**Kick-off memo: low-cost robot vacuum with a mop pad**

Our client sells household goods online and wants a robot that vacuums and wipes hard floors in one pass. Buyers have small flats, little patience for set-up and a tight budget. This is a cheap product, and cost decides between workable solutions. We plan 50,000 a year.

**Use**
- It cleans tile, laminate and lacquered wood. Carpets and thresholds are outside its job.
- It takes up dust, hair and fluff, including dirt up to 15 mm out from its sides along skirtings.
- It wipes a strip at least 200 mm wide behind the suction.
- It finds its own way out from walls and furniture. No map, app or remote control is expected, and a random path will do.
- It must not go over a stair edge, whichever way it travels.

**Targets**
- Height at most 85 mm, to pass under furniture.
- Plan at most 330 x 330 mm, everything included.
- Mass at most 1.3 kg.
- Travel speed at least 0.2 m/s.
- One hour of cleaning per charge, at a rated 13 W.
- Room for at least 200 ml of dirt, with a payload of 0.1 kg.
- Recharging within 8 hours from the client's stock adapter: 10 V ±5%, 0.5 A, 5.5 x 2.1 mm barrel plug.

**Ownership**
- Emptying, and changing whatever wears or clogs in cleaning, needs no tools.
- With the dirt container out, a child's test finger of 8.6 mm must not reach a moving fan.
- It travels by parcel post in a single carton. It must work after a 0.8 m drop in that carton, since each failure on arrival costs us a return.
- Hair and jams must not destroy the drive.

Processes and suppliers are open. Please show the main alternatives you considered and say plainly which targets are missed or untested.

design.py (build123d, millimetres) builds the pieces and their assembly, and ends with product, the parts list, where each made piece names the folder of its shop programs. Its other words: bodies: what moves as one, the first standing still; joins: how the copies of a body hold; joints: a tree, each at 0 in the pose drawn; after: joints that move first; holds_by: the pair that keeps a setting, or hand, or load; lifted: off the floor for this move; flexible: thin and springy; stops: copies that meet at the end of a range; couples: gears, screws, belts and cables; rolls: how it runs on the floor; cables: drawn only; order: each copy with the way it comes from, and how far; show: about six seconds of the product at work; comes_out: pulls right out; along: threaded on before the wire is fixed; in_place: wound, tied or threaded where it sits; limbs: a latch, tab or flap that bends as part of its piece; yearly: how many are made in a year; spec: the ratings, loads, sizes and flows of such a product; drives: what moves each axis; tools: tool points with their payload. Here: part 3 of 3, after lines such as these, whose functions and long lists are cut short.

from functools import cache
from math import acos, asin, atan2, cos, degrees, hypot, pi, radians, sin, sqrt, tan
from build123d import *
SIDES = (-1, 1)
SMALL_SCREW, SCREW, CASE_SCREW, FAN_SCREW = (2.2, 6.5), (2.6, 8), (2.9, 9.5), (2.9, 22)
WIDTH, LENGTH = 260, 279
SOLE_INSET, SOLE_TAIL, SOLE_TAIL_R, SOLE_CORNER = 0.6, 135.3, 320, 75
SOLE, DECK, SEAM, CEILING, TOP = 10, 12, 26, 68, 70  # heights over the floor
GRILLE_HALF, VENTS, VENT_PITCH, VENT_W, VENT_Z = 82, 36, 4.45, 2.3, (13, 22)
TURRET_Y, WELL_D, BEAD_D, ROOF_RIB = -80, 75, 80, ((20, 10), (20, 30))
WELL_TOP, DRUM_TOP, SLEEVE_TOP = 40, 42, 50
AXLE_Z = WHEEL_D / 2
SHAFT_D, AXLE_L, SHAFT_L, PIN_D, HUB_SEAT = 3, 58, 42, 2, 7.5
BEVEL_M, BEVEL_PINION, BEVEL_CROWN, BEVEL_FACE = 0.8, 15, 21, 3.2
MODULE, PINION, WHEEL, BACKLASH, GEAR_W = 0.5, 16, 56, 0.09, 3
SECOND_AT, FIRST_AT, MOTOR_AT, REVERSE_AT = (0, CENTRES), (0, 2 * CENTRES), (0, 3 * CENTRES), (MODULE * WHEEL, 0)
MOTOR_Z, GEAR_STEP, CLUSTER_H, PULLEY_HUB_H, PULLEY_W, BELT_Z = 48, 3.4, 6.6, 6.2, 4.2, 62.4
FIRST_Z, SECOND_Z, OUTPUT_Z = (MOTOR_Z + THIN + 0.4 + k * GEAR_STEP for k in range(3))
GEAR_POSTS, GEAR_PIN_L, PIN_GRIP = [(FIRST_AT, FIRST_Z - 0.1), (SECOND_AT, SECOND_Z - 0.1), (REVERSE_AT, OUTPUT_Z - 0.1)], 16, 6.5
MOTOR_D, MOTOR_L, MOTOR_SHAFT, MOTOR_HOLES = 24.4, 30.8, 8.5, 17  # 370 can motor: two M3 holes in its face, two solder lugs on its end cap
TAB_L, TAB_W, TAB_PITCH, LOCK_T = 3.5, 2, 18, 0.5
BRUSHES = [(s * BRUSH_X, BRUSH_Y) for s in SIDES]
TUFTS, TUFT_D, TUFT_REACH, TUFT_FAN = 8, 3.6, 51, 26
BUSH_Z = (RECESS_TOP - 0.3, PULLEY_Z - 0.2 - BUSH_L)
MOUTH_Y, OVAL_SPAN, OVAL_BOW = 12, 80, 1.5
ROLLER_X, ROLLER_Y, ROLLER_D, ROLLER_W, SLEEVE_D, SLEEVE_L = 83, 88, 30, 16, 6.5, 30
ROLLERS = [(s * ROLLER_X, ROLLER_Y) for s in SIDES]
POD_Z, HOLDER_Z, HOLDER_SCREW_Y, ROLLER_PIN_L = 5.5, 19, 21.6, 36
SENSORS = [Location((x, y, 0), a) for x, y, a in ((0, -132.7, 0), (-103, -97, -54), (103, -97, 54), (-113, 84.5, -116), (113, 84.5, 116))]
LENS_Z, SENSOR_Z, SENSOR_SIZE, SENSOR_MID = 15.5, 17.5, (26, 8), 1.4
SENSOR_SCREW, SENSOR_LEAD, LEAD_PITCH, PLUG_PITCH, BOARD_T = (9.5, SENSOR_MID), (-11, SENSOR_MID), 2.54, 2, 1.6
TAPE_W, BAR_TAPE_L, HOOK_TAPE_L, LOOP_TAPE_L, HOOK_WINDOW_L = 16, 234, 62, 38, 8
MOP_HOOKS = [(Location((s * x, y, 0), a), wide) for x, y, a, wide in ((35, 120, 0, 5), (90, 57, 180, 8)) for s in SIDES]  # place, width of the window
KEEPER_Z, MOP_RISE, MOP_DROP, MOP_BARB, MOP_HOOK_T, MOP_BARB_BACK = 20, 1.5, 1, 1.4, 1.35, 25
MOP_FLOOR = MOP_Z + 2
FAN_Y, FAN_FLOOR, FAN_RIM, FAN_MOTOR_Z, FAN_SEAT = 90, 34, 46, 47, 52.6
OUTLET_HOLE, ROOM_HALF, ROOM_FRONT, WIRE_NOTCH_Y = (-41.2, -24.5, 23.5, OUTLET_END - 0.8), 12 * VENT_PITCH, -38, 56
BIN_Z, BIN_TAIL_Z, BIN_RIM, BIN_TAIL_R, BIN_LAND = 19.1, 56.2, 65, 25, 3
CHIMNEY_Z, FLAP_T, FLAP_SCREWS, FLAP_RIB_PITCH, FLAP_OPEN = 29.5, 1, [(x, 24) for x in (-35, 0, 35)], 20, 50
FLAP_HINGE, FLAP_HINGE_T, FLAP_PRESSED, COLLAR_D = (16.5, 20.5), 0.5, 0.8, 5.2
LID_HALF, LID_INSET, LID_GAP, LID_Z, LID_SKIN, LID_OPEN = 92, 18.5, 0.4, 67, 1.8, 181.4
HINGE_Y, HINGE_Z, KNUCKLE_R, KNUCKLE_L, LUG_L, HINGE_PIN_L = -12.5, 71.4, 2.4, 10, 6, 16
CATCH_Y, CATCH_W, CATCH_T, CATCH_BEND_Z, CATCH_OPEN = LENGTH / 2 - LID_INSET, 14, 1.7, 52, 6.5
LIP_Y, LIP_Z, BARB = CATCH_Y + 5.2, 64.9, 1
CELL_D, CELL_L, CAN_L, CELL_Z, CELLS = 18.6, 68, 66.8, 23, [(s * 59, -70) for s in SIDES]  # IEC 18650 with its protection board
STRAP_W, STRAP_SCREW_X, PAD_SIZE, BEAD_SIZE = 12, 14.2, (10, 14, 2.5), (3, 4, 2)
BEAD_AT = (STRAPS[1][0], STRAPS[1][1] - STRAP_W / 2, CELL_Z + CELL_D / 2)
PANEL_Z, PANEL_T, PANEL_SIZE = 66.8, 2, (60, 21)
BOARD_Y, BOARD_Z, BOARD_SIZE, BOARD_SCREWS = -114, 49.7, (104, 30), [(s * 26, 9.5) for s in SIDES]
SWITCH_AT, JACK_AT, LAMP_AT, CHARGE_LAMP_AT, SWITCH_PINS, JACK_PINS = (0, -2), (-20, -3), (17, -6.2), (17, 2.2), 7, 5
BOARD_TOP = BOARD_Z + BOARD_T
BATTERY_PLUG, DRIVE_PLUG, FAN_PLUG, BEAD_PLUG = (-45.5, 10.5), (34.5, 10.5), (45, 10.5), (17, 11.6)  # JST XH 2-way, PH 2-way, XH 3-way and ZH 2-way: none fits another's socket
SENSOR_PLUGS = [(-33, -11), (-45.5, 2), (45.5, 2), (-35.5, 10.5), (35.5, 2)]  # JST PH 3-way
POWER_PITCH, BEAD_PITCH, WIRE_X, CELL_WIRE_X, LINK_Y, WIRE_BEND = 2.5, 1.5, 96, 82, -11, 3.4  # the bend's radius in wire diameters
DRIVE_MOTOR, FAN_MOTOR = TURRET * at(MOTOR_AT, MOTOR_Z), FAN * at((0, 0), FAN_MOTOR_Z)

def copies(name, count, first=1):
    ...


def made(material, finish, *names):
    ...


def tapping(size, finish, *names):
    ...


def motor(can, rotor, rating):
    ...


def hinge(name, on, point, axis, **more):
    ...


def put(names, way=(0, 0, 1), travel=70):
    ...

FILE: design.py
def group(name, *steps):
    first = [steps[0]] if isinstance(steps[0], str) else steps[0]
    return {"group": name, "steps": [{"put": first}, *steps[1:]]}


def mop_hook(n, place, wide):
    """The arm bends back until its barb passes the keeper."""
    x, y, _ = place.position
    return {"name": f"mop hook {n}", "of": "Mop plate-1", "box": [[x - wide / 2, y - 2, MOP_FLOOR + 0.5], [x + wide / 2, y + 2, KEEPER_Z + 7]], "at": [x, y, MOP_FLOOR],
            "axis": [round(v) for v in place.x_axis.direction], "range": [0, 4.5]}


def in_gearbox(xy, z):
    return xy[0], TURRET_Y + xy[1], z


UP, BELOW, RIGHT, LEFT = (0, 0, 1), (0, 0, -1), (1, 0, 0), (-1, 0, 0)
BLACK, WHITE, NATURAL = "#161618 plastic", "#f4f4f2 plastic", "#ece8dc plastic"
STAGE, BEVEL_RATIO = WHEEL / PINION, BEVEL_CROWN / BEVEL_PINION
BRUSH_PARTS = {n: [f"Brush hub-{n}", f"Brush cap-{n}", *copies("Bristle tuft", TUFTS, 1 + (n - 1) * TUFTS)] for n in (1, 2)}
TAPE_PAIRS = [("Long hook tape-1", "Long loop tape-1"), *zip(copies("Hook tape", 4), copies("Loop tape", 4))]
SOCKETS, PLUGS = ([f"Battery {part}-1", f"Thermistor {part}-1", f"Motor {part}-1", f"Fan {part}-1", *copies(f"Sensor {part}", 5)] for part in ("socket", "plug"))


# ---------------------------------------------------------------- wiring

def wire(d, colour, *corners):
    """Straight runs from terminal to terminal, with round bends."""
    points = [Vector(corner) for corner in corners]
    ways = [(b - a).normalized() for a, b in zip(points, points[1:])]
    through = [(points[0], ways[0])]
    for corner, a, b in zip(points[1:], ways, ways[1:]):
        back = WIRE_BEND * d * tan(radians(a.get_angle(b)) / 2)
        through += [(corner - a * back, a), (corner + b * back, b)]
    through.append((points[-1], ways[-1]))
    return {"d": d, "finish": f"{colour} rubber", "through": [["frame", *([round(v, 3) for v in vector] for vector in pair)] for pair in through]}


def up_from_plug(plug, way, pitch=PLUG_PITCH, rise=4.8):
    """Up out of one way of a plug on the main board."""
    return [(plug[0] + way * pitch, BOARD_Y + plug[1], BOARD_TOP + 3 * pitch + up) for up in (0, rise)]


def out_of_plug(plug, way, side, reach, pitch=PLUG_PITCH):
    """Up, then forward (side -1) or back (1)."""
    start, (x, y, z) = up_from_plug(plug, way, pitch)
    return start, (x, y, z), (x, y + side * reach, z)


def beside(route, core):
    """A core's share of a bundle's route."""
    return [(x + 0.8 * core, y + 0.8 * core, z + 1.2 * core) for x, y, z in route]


def down_the_side(s, z):
    """Through the fork beside a cell, and far under the belt to the next."""
    return [(s * CELL_WIRE_X, -78, z + 10), (s * CELL_WIRE_X, -28, z + 10), (s * 94, -8, z + 10), (s * WIRE_X, 12, z)]


def cell_end(n, side, reach=9):
    """Toward the front (side -1) or rear (1) end of a cell; the first has its plus pole at the rear."""
    x, y = CELLS[n]
    end = CELL_L - CAN_L / 2 if side == -SIDES[n] else CAN_L / 2
    return (x, y + side * (end + reach), CELL_Z), (x, y + side * end, CELL_Z)


def battery_leads():
    minus, plus = (out_of_plug(BATTERY_PLUG, way, 1, 9.5, POWER_PITCH) for way in (-0.5, 0.5))
    return [wire(1.3, "black", *minus, (*minus[2][:2], 42), (CELLS[0][0], -112, 38), *cell_end(0, -1)),
            wire(1.3, "red", *plus, (*plus[2][:2], 44.5), (-36, -116, 44.5), (50, -116, 44.5), (CELLS[1][0], -114, 36), *cell_end(1, -1)),
            wire(1.3, "blue", *cell_end(0, 1)[::-1], (-38, LINK_Y, CELL_Z), (38, LINK_Y, CELL_Z), *cell_end(1, 1))]


def motor_leads(ends, route, place):
    """From the two ends at a plug to the lugs on a motor's end cap."""
    def to_tab(core):
        return [(place * Pos(TAB_W / 2 + reach, core * TAB_PITCH / 2, 1.2 - MOTOR_L - TAB_L)).position for reach in (20, 0)]
    return [wire(1.2, colour, *end, *beside(route, core), *to_tab(core)) for colour, core, end in zip(("red", "black"), SIDES, ends)]


def thermistor_leads():
    def lead(way):
        (x, y, z), (start, bend) = BEAD_AT, up_from_plug(BEAD_PLUG, way, BEAD_PITCH, 10.4 - 1.1 * way)
        return wire(0.9, "white", start, bend, (x + 1.4 * way, -101 + 1.4 * way, bend[2]), *[(x + 1.4 * way, y - BEAD_SIZE[1] / 2 - reach, z + BEAD_SIZE[2] / 2) for reach in (8, 0)])
    return [lead(way) for way in (-0.5, 0.5)]


def sensor_leads(n, side, reach, stagger, route):
    def to_pad(way):
        return [(SENSORS[n] * Pos(SENSOR_LEAD[0], SENSOR_LEAD[1] - way * PLUG_PITCH, SENSOR_Z + BOARD_T + rise)).position for rise in (13, 0)]
    return [wire(0.9, colour, *out_of_plug(SENSOR_PLUGS[n], way, side, reach + stagger * way), *beside(route, way), *to_pad(way)) for colour, way in (("red", -1), ("yellow", 0), ("black", 1))]


# Rails
#   VBAT, VSW: two protected cells in series, 7.4 V, 2.2 Ah; J1, 3 A fuse, rocker switch; 1.6 A when cleaning
#   +5V: AP2204 from VSW; 20 mA on average for the controller, the lamp and the drop sensors
#        at 6.6 V, and while the adapter is plugged in, the controller stops all loads and sleeps; the board then takes under 0.1 mA
#   VIN: 10 V +-5%, 0.5 A adapter on the jack, which is 9.15 V at least behind the diode; a BQ24005, which starts at 9.0 V,
#        charges with 0.45 A to 8.4 V, between 0 and 45 C, for six hours at most, and works the charge lamp with the switch on or off
# Loads
#   drive motor: DRV8870 H-bridge, 0.4 A, limited to 0.64 A so that a stall strips no gear; the controller reads its shunt for bumps and jams; J3, two leads past the drum
#   fan motor: SiS454DN low-side switch with a freewheel diode, 1.2 A, started softly; cut off after 0.5 s over 1.8 A in its shunt, with a 1.6 A slow fuse behind that; J4, two leads down the left side
#   five drop sensors: an AO3401A pulses their emitters, and the ATtiny1626 takes the difference between lit and dark on 2k2; J5 to J9, three leads each
#        no difference (an edge, glare, a loose plug) reverses the drive, which stops in 20 of the 53 mm from sensor to wheels; it runs forward again after the next bump has swung the turret
#   thermistor on the left cell: the charger's input; J10, two leads
#   rocker switch, jack and both lamps are soldered to the main board; the switch cuts both motors
CABLES = [
    *battery_leads(),
    *thermistor_leads(),
    *motor_leads([up_from_plug(DRIVE_PLUG, way, rise=6.2 + 0.8 * way) for way in (-0.5, 0.5)], [(52, -93, 58), (52, -84, 42), (45, -56, 38), (36, -34, 24)], DRIVE_MOTOR),
    *motor_leads([out_of_plug(FAN_PLUG, way, 1, 9 - way, POWER_PITCH) for way in SIDES],
                 [(64, -92, 58), *down_the_side(1, 23), (WIRE_X, 48, 23), (78, WIRE_NOTCH_Y, 31), (44, WIRE_NOTCH_Y, 31), (43, 78, 18)], FAN_MOTOR),
    *sensor_leads(0, -1, 6.4, 0, [(-33, -131.6, 48)]),
    *sensor_leads(1, -1, 8, 1.5, [(-58, -119, 61), (-62, -100, 52), (-80, -92, 46)]),
    *sensor_leads(2, -1, 8, -1.5, [(58, -119, 59), (64, -102, 54), (80, -92, 46)]),
    *sensor_leads(3, 1, 10, 1.5, [(-62, -88, 50), *down_the_side(-1, 17), (-WIRE_X, 48, 17), (-103, 66, 32)]),
    *sensor_leads(4, -1, 13, -1.5, [(58, -124, 57), (65, -100, 44), *down_the_side(1, 17), (WIRE_X, 48, 17), (110, 56, 26)]),
]

product = {
    "name": "Robot vacuum with mop cloth",
    "yearly": 50000,
    "pieces": {
        **made("ABS", BLACK, "Base", "Mop plate", "Gearbox case", "Brush hub", "Brush cap", "Roller holder", "Fan casing", "Fan cover", "Cell strap", "Flap strip"),
        **made("ABS", "#1c1c20 plastic", "Nozzle"),
        **made("acetal (POM)", "#1c1c20 plastic", "Turret body", "Turret cover", "Gearbox cover"),  # they are the greased bearings of swivel, shaft and axle
        **made("ABS", WHITE, "Top shell", "Lid", "Filter frame"),
        **made("ABS", "#b4b4b0 plastic", "Rear grille"),
        **made("PP", "#222226 plastic", "Wheel hub", "Roller"),
        **made("PP", NATURAL, "Impeller"),
        **made("TPE", "#26262a rubber", "Tyre"),
        **made("acetal (POM)", NATURAL, "Crown gear", "Cluster gear", "Reverse gear", "Brush pulley"),
        **made("PA6", "#d8cfa8 plastic", "Bevel pinion", "Motor pinion", "Output gear"),
        **made("cold-heading steel C10C", "zinc steel", "Axle", "Turret shaft", "Brush spindle"),
        **made("ABS", "clear", "Dust bin", "Bin cover"),  # the transparent grade, whose hooks bear being bent at every emptying
        **made("silicone", "#55554c rubber", "Inlet flap"),
        **made("foam", "#303030 foam", "Fan gasket", "Mouth gasket", "Cell pad"),  # soft polyurethane, squeezed by 28 to 32%
        **made("felt", "#f0f0ea felt", "Filter felt"),
        **made("fabric", "#d8445a fabric", "Cloth backing", "Cloth pile"),
        **made("PET", "#dcdcd8 plastic", "Label"),
        **made("FR4", "green", "Main board", "Sensor board"),
        **tapping(SMALL_SCREW, "zinc steel", "Nozzle screw", "Gearbox screw", "Holder screw", "Sensor screw"),
        **tapping(SCREW, "zinc steel", "Flap screw", "Strap screw", "Board screw"),
        **tapping(SCREW, "blackened steel", "Turret screw"),
        **tapping(CASE_SCREW, "blackened steel", "Case screw"),
        **tapping(FAN_SCREW, "zinc steel", "Fan screw"),
        "Motor screw": {"bought": "ISO7045 M3x5"},
        "Spring washer": {"bought": "DIN137 M3"},
        **{name: {"bought": f"steel pin {PIN_D}x{length}, knurled at one end", "material": "free-cutting steel 11SMnPb30", "finish": "nickel"} for name, length in (("Hinge pin", HINGE_PIN_L), ("Gear pin", GEAR_PIN_L))},
        "Roller pin": {"bought": f"ISO2338 {SHAFT_D}x{ROLLER_PIN_L}"},
        "Thrust washer": {"bought": "NYLON M8"},
        "Turret clip": {"bought": "DIN6799 6"},
        "Brush bush": {"bought": "oil-filled plain bush ISO 2795 4x7x4", "material": "sintered bronze", "finish": "bronze", "grams": 0.7},
        **motor("Drive motor", "Drive rotor", "7.4 V 3 W, 7500 rpm"),
        **motor("Fan motor", "Fan rotor", "7.4 V 9 W, 13000 rpm"),
        "Long belt": {"bought": "round belt 2 x 248 free length", "material": "rubber NBR", "finish": "black rubber", "grams": 0.95},
        "Short belt": {"bought": "round belt 2 x 205 free length", "material": "rubber NBR", "finish": "black rubber", "grams": 0.8},
        "Bristle tuft": {"bought": "nylon bristle tuft, 0.15 filaments, 36 long", "material": "PA6", "finish": "#0c0c0e plastic", "grams": 0.2, "flexible": True},
        **{name: {"bought": f"hook-and-loop tape {TAPE_W} wide, {size}", "material": "fabric", "finish": "#1a1a1a fabric"}
           for size, names in (("long pair", ("Long hook tape", "Long loop tape")), ("short pair", ("Hook tape", "Loop tape"))) for name in names},
        "Cell": {"bought": "Li-ion cell 18650 3.7 V 2200 mAh with protection circuit and solder tabs", "finish": "#8a68b0 plastic", "grams": 46},
        "Thermistor": {"bought": "NTC thermistor 10k, epoxy bead on leads", "finish": BLACK, "grams": 0.1},
        "Switch": {"bought": "rocker switch KCD1 6 A, on-off, for board mounting", "material": "PA6", "finish": BLACK, "grams": 3},
        "Switch rocker": {"bought": "rocker switch KCD1 6 A, on-off, for board mounting", "material": "PA6", "finish": "#c82820 plastic", "grams": 0.8},
        "Charging jack": {"bought": "DC jack 5.5x2.1, upright, for board mounting, 2 A", "finish": BLACK, "grams": 2},
        **{f"{use} {part}": {"bought": f"JST {kind} connector, upright header and crimped plug", "material": "PA6", "finish": NATURAL}
           for use, kind in (("Battery", "XH 2-way 3 A"), ("Motor", "PH 2-way 2 A"), ("Fan", "XH 3-way 3 A"), ("Thermistor", "ZH 2-way 1 A"), ("Sensor", "PH 3-way 2 A")) for part in ("socket", "plug")},
        "Lamp": {"bought": "LED 5 mm blue on a 7.5 spacer", "finish": "#5080e0 plastic", "grams": 0.4},
        "Charge lamp": {"bought": "LED 5 mm red on a 7.5 spacer", "finish": "#d83020 plastic", "grams": 0.4},
        "IR emitter": {"bought": "infrared LED 3 mm 940 nm, water-clear", "finish": "#d8d4cc plastic", "grams": 0.1},
        "IR receiver": {"bought": "phototransistor 3 mm SFH309FA, daylight filter", "finish": "#10101c plastic", "grams": 0.1},
    },
    "bodies": {
        "frame": ["Base-1"],
        "turret": ["Turret body-1", "Turret cover-1", *copies("Turret screw", 2), "Turret clip-1", "Thrust washer-1"],
        "drive wheels": ["Axle-1", "Crown gear-1", *copies("Wheel hub", 2), *copies("Tyre", 2)],
        "turret shaft": ["Turret shaft-1", "Bevel pinion-1", "Output gear-1"],
        "second gear": ["Cluster gear-2"],
        "first gear": ["Cluster gear-1"],
        "drive rotor": ["Drive rotor-1", "Motor pinion-1"],
        "reverse gear": ["Reverse gear-1"],
        "right brush": ["Brush spindle-1", "Brush pulley-1", *BRUSH_PARTS[1]],
        "left brush": ["Brush spindle-2", "Brush pulley-2", *BRUSH_PARTS[2]],
        "right roller": ["Roller-1"],
        "left roller": ["Roller-2"],
        "fan": ["Fan rotor-1", "Impeller-1"],
        "lid": ["Lid-1"],
        "bin": ["Dust bin-1", "Bin cover-1", "Inlet flap-1", "Flap strip-1", *copies("Flap screw", 3), "Filter frame-1", "Filter felt-1"],
        "switch": ["Switch rocker-1"],
        "mop": ["Mop plate-1", "Cloth backing-1", "Cloth pile-1", *(tape for pair in TAPE_PAIRS for tape in pair)],
    },
    "joins": [
        ["Crown gear-1", "Axle-1", "press"], ["Bevel pinion-1", "Turret shaft-1", "press"],
        ["Motor pinion-1", "Drive rotor-1", "press"], ["Impeller-1", "Fan rotor-1", "press"], ["Turret clip-1", "Turret body-1", "snap"],
        *[[f"{a}-{n}", f"{b}-{n}", how] for n in (1, 2) for a, b, how in (
            ("Tyre", "Wheel hub", "overmould"), ("Brush pulley", "Brush spindle", "press"), ("Brush hub", "Brush spindle", "snap"), ("Brush cap", "Brush hub", "snap"))],
        *[[hub, "Axle-1", "press"] for hub in copies("Wheel hub", 2)],
        *[[pin, "Gearbox case-1", "press"] for pin in copies("Gear pin", 3)],
        *[[pin, "Top shell-1", "press"] for pin in copies("Hinge pin", 2)],
        *[[bush, "Base-1", "press"] for bush in copies("Brush bush", 4)],
        *[[part, "Main board-1", "solder"] for part in ("Switch-1", "Charging jack-1", "Lamp-1", "Charge lamp-1", *SOCKETS)],
        *[[f"{lens}-{n}", f"Sensor board-{n}", "solder"] for n in range(1, 6) for lens in ("IR emitter", "IR receiver")],
        ["Bin cover-1", "Dust bin-1", "snap"], ["Filter felt-1", "Filter frame-1", "glue"],
        ["Fan gasket-1", "Fan cover-1", "glue"], ["Mouth gasket-1", "Base-1", "glue"], ["Label-1", "Base-1", "glue"],
        *[[pad, "Base-1", "glue"] for pad in copies("Cell pad", 2)], ["Thermistor-1", "Cell-2", "glue"],
        ["Cloth pile-1", "Cloth backing-1", "sew"],
        *[join for hook, loop in TAPE_PAIRS for join in ([hook, "Mop plate-1", "glue"], [loop, "Cloth backing-1", "sew"])],
    ],
    "joints": [
        hinge("turret", "frame", (0, TURRET_Y, WELL_TOP), UP),
        hinge("drive wheels", "turret", (0, TURRET_Y, AXLE_Z), RIGHT),
        hinge("turret shaft", "frame", (0, TURRET_Y, OUTPUT_Z), UP),
        hinge("second gear", "frame", in_gearbox(SECOND_AT, SECOND_Z + 3), UP),
        hinge("first gear", "frame", in_gearbox(FIRST_AT, FIRST_Z + 3), UP),
        hinge("drive rotor", "frame", in_gearbox(MOTOR_AT, MOTOR_Z), UP),
        hinge("reverse gear", "frame", in_gearbox(REVERSE_AT, OUTPUT_Z), UP),
        *[hinge(name, "frame", (*xy, sum(BUSH_Z) / 2), UP) for name, xy in zip(("right brush", "left brush"), BRUSHES)],
        *[hinge(name, "frame", (*xy, ROLLER_D / 2), RIGHT) for name, xy in zip(("right roller", "left roller"), ROLLERS)],
        hinge("fan", "frame", (0, FAN_Y, FAN_MOTOR_Z), BELOW),
        hinge("lid", "frame", (0, HINGE_Y, HINGE_Z), RIGHT, range=[0, LID_OPEN], after={"catch": CATCH_OPEN}, holds_by=["Lid-1", "Top shell-1"]),
        hinge("switch", "frame", (0, BOARD_Y + SWITCH_AT[1], PANEL_Z - PANEL_T), (0, -1, 0), range=[0, 22], holds_by=["Switch rocker-1", "Switch-1"]),
        # the latched lid presses the bin on its gaskets; the hand holds it only once it is lifted
        {"name": "bin", "type": "slide", "on": "frame", "moves": "bin", "at": [0, MOUTH_Y, BIN_Z], "axis": list(UP), "range": [0, TOP], "after": {"catch": CATCH_OPEN, "lid": LID_OPEN}, "comes_out": True, "holds_by": "hand"},
        # the floor lifts the plate; off the floor it hangs on the barbs of its four hooks, which give way to a pull
        {"name": "mop", "type": "slide", "on": "frame", "moves": "mop", "at": [0, FAN_Y, SOLE], "axis": list(UP), "range": [-MOP_DROP, MOP_RISE], "lifted": True, "holds_by": "load"},
    ],
    "limbs": [{"name": "catch", "of": "Lid-1", "box": [[-CATCH_W, CATCH_Y + 1.6, CATCH_BEND_Z], [CATCH_W, LIP_Y + 2, HINGE_Z + 1]], "at": [0, CATCH_Y + 2.8, CATCH_BEND_Z],
               "axis": list(RIGHT), "range": [0, CATCH_OPEN]},
              {"name": "flap", "of": "Inlet flap-1", "box": [[-OVAL_SPAN, 0, -2], [OVAL_SPAN, sum(FLAP_HINGE) / 2, 2]], "at": [0, sum(FLAP_HINGE) / 2, CHIMNEY_Z + FLAP_HINGE_T / 2],
               "axis": list(LEFT), "range": [0, FLAP_OPEN]},
              *[mop_hook(n, *hook) for n, hook in enumerate(MOP_HOOKS, 1)]],
    "stops": [{"joint": "lid", "at": LID_OPEN, "between": ["Lid-1", "Top shell-1"]}, {"joint": "mop", "at": MOP_RISE, "between": ["Mop plate-1", "Base-1"]}],
    "couples": [
        # The bevel pair is a differential: the shaft turns by the turret's angle plus 1.4 times the wheels', so a blocked robot swivels its turret.
        {"follows": "turret shaft", "drive": "drive wheels", "ratio": BEVEL_RATIO, "between": ["Bevel pinion-1", "Crown gear-1"]},
        {"follows": "second gear", "drive": "turret shaft", "ratio": -STAGE, "between": ["Cluster gear-2", "Output gear-1"]},
        {"follows": "first gear", "drive": "second gear", "ratio": -STAGE, "between": ["Cluster gear-1", "Cluster gear-2"]},
        {"follows": "drive rotor", "drive": "first gear", "ratio": -STAGE, "between": ["Motor pinion-1", "Cluster gear-1"]},
        {"follows": "reverse gear", "drive": "turret shaft", "ratio": -1, "between": ["Reverse gear-1", "Output gear-1"]},
        {"follows": "right brush", "drive": "turret shaft", "between": ["Brush pulley-1", "Output gear-1"], "belt": "Long belt-1"},
        {"follows": "left brush", "drive": "reverse gear", "between": ["Brush pulley-2", "Reverse gear-1"], "belt": "Short belt-1"},
    ],
    "drives": [
        # the same motor swivels the turret and turns both brushes; its whole torque stands at the wheels
        {"joint": "drive wheels", "by": ["Drive motor-1", "Drive rotor-1"], "rated": 0.1, "peak": 0.18, "speed": 750},
        {"joint": "fan", "by": ["Fan motor-1", "Fan rotor-1"], "rated": 0.004, "peak": 0.009, "speed": 78000},
    ],
    "tools": [{"on": "Dust bin-1", "at": [0, MOUTH_Y, BIN_Z], "payload_kg": 0.1}],
    "rolls": {"along": [0, -1, 0], "wheels": [["drive wheels", "Tyre-1", "Tyre-2"], ["right roller", "Roller-1"], ["left roller", "Roller-2"]], "driven_by": "drive wheels"},
    "cables": CABLES,
    "order": [
        {"put": ["Base-1"]},
        put(["Brush bush-1", "Brush bush-3"], BELOW, 20), put(["Brush bush-2", "Brush bush-4"], UP, 20),
        put(copies("Brush spindle", 2), BELOW, 65), put(copies("Brush pulley", 2), UP, 20),
        group("right wheel", "Wheel hub-1", {"put": ["Tyre-1"], "in_place": "poured"}),
        group("left wheel", "Wheel hub-2", {"put": ["Tyre-2"], "in_place": "poured"}),

        group("axle", "Axle-1", put("Crown gear-1", LEFT, 35), put("@right wheel", LEFT, 20), put("@left wheel", RIGHT, 20)),
        # the pinion is pressed on in the open turret, with the anvil under the shaft's upper end
        group("turret", "Turret body-1", put("Turret shaft-1", UP, 40), put("Bevel pinion-1", BELOW, 20), put("@axle", BELOW, 30), put("Turret cover-1", BELOW, 30), put(copies("Turret screw", 2), BELOW, 20), put("Thrust washer-1", UP, 40)),
        put("@turret", BELOW, 70), put("Turret clip-1", LEFT, 12),
        put(copies("Cell pad", 2)), put(copies("Cell", 2)), put("Thermistor-1"), put(copies("Cell strap", 2)), put(copies("Strap screw", 4)),
        group("gearbox", "Gearbox case-1", put(copies("Gear pin", 3), UP, 25), put(["Drive motor-1", "Drive rotor-1"], BELOW, 25), put(copies("Spring washer", 2), UP, 20), put(copies("Motor screw", 2), UP, 20), put("Motor pinion-1", UP, 15)),
        put("@gearbox"), put("Cluster gear-1", UP, 20), put("Cluster gear-2", UP, 20), put("Output gear-1", UP, 20), put("Reverse gear-1", UP, 20),
        {"put": ["Long belt-1", "Short belt-1"], "in_place": "wound"},  # endless, and stretched over the open pulleys from above
        put("Gearbox cover-1", UP, 30), put(copies("Gearbox screw", 4), UP, 25),
        *[step for n in (1, 2) for step in (group(f"roller {n}", f"Roller-{n}", put(f"Roller pin-{n}", RIGHT, 40)), put(f"@roller {n}"))],
        put(copies("Roller holder", 2)), put(copies("Holder screw", 4)),
        put("Nozzle-1", BELOW, 20), put(copies("Nozzle screw", 2)), put("Mouth gasket-1"),
        *[step for n in range(1, 6) for step in (group(f"sensor {n}", f"Sensor board-{n}", put([f"IR emitter-{n}", f"IR receiver-{n}"], BELOW, 10)), put(f"@sensor {n}"))],
        put(copies("Sensor screw", 5)), put("Rear grille-1"),
        group("fan", "Fan casing-1", put(["Fan motor-1", "Fan rotor-1"], BELOW, 30), put(copies("Spring washer", 2, 3), UP, 20), put(copies("Motor screw", 2, 3), UP, 20), put("Impeller-1", UP, 25)),
        put("@fan"), put("Fan cover-1"), put(copies("Fan screw", 4)), put("Fan gasket-1"),
        group("board", "Main board-1", put(["Switch-1", "Switch rocker-1"], UP, 15), put(["Charging jack-1", "Lamp-1", "Charge lamp-1", *SOCKETS], UP, 15)),
        put("@board"), put(copies("Board screw", 2)), put(PLUGS, UP, 15),
        group("filter", "Filter frame-1", put("Filter felt-1", (0, -1, 0), 10)),
        group("bin", "Dust bin-1", put("Inlet flap-1"), put("Flap strip-1"), put(copies("Flap screw", 3)), put("@filter"), put("Bin cover-1", UP, 25)),
        put("Top shell-1"), put(copies("Case screw", 6), BELOW, 60),
        put("@bin"), put("Lid-1", UP, 30), put("Hinge pin-1", LEFT, 20), put("Hinge pin-2", RIGHT, 20),
        *[step for n, (hub, cap, *tufts) in BRUSH_PARTS.items() for step in (group(f"brush {n}", cap, put(tufts, UP, 20), put(hub, UP, 20)), put(f"@brush {n}", BELOW, 25))],
        # the hook tapes are stuck to the plate before the cloth is pressed on
        group("cloth", "Cloth backing-1", put("Cloth pile-1", BELOW, 10), *[put(list(pair), UP, 10) for pair in TAPE_PAIRS]),
        group("mop", "Mop plate-1", put("@cloth", BELOW, 10)),
        put("@mop", BELOW, 25), put("Label-1", BELOW, 15),
    ],
    "show": [
        {"move": {"switch": 22}, "seconds": 0.4},
        {"move": {"drive wheels": 720, "fan": 3600, "flap": FLAP_OPEN}, "seconds": 2.4, "steady": True},
        {"move": {"turret": 192, "fan": 5400}, "seconds": 1.2},
        {"move": {"catch": CATCH_OPEN, "flap": 0}, "seconds": 0.2},
        {"move": {"lid": LID_OPEN}, "seconds": 0.9},
        {"move": {"bin": 60}, "seconds": 0.9},
    ],
    "spec": {"size": [None, LENGTH, 74], "grams": 1074, "volts": 7.4, "watts": 13, "run_hours": 1,
             "flows": [{"of": "air", "in": [0, MOUTH_Y, SOLE], "out": [2.5 * VENT_PITCH, SOLE_TAIL - 6, sum(VENT_Z) / 2], "open": {"flap": FLAP_OPEN}}]},
}
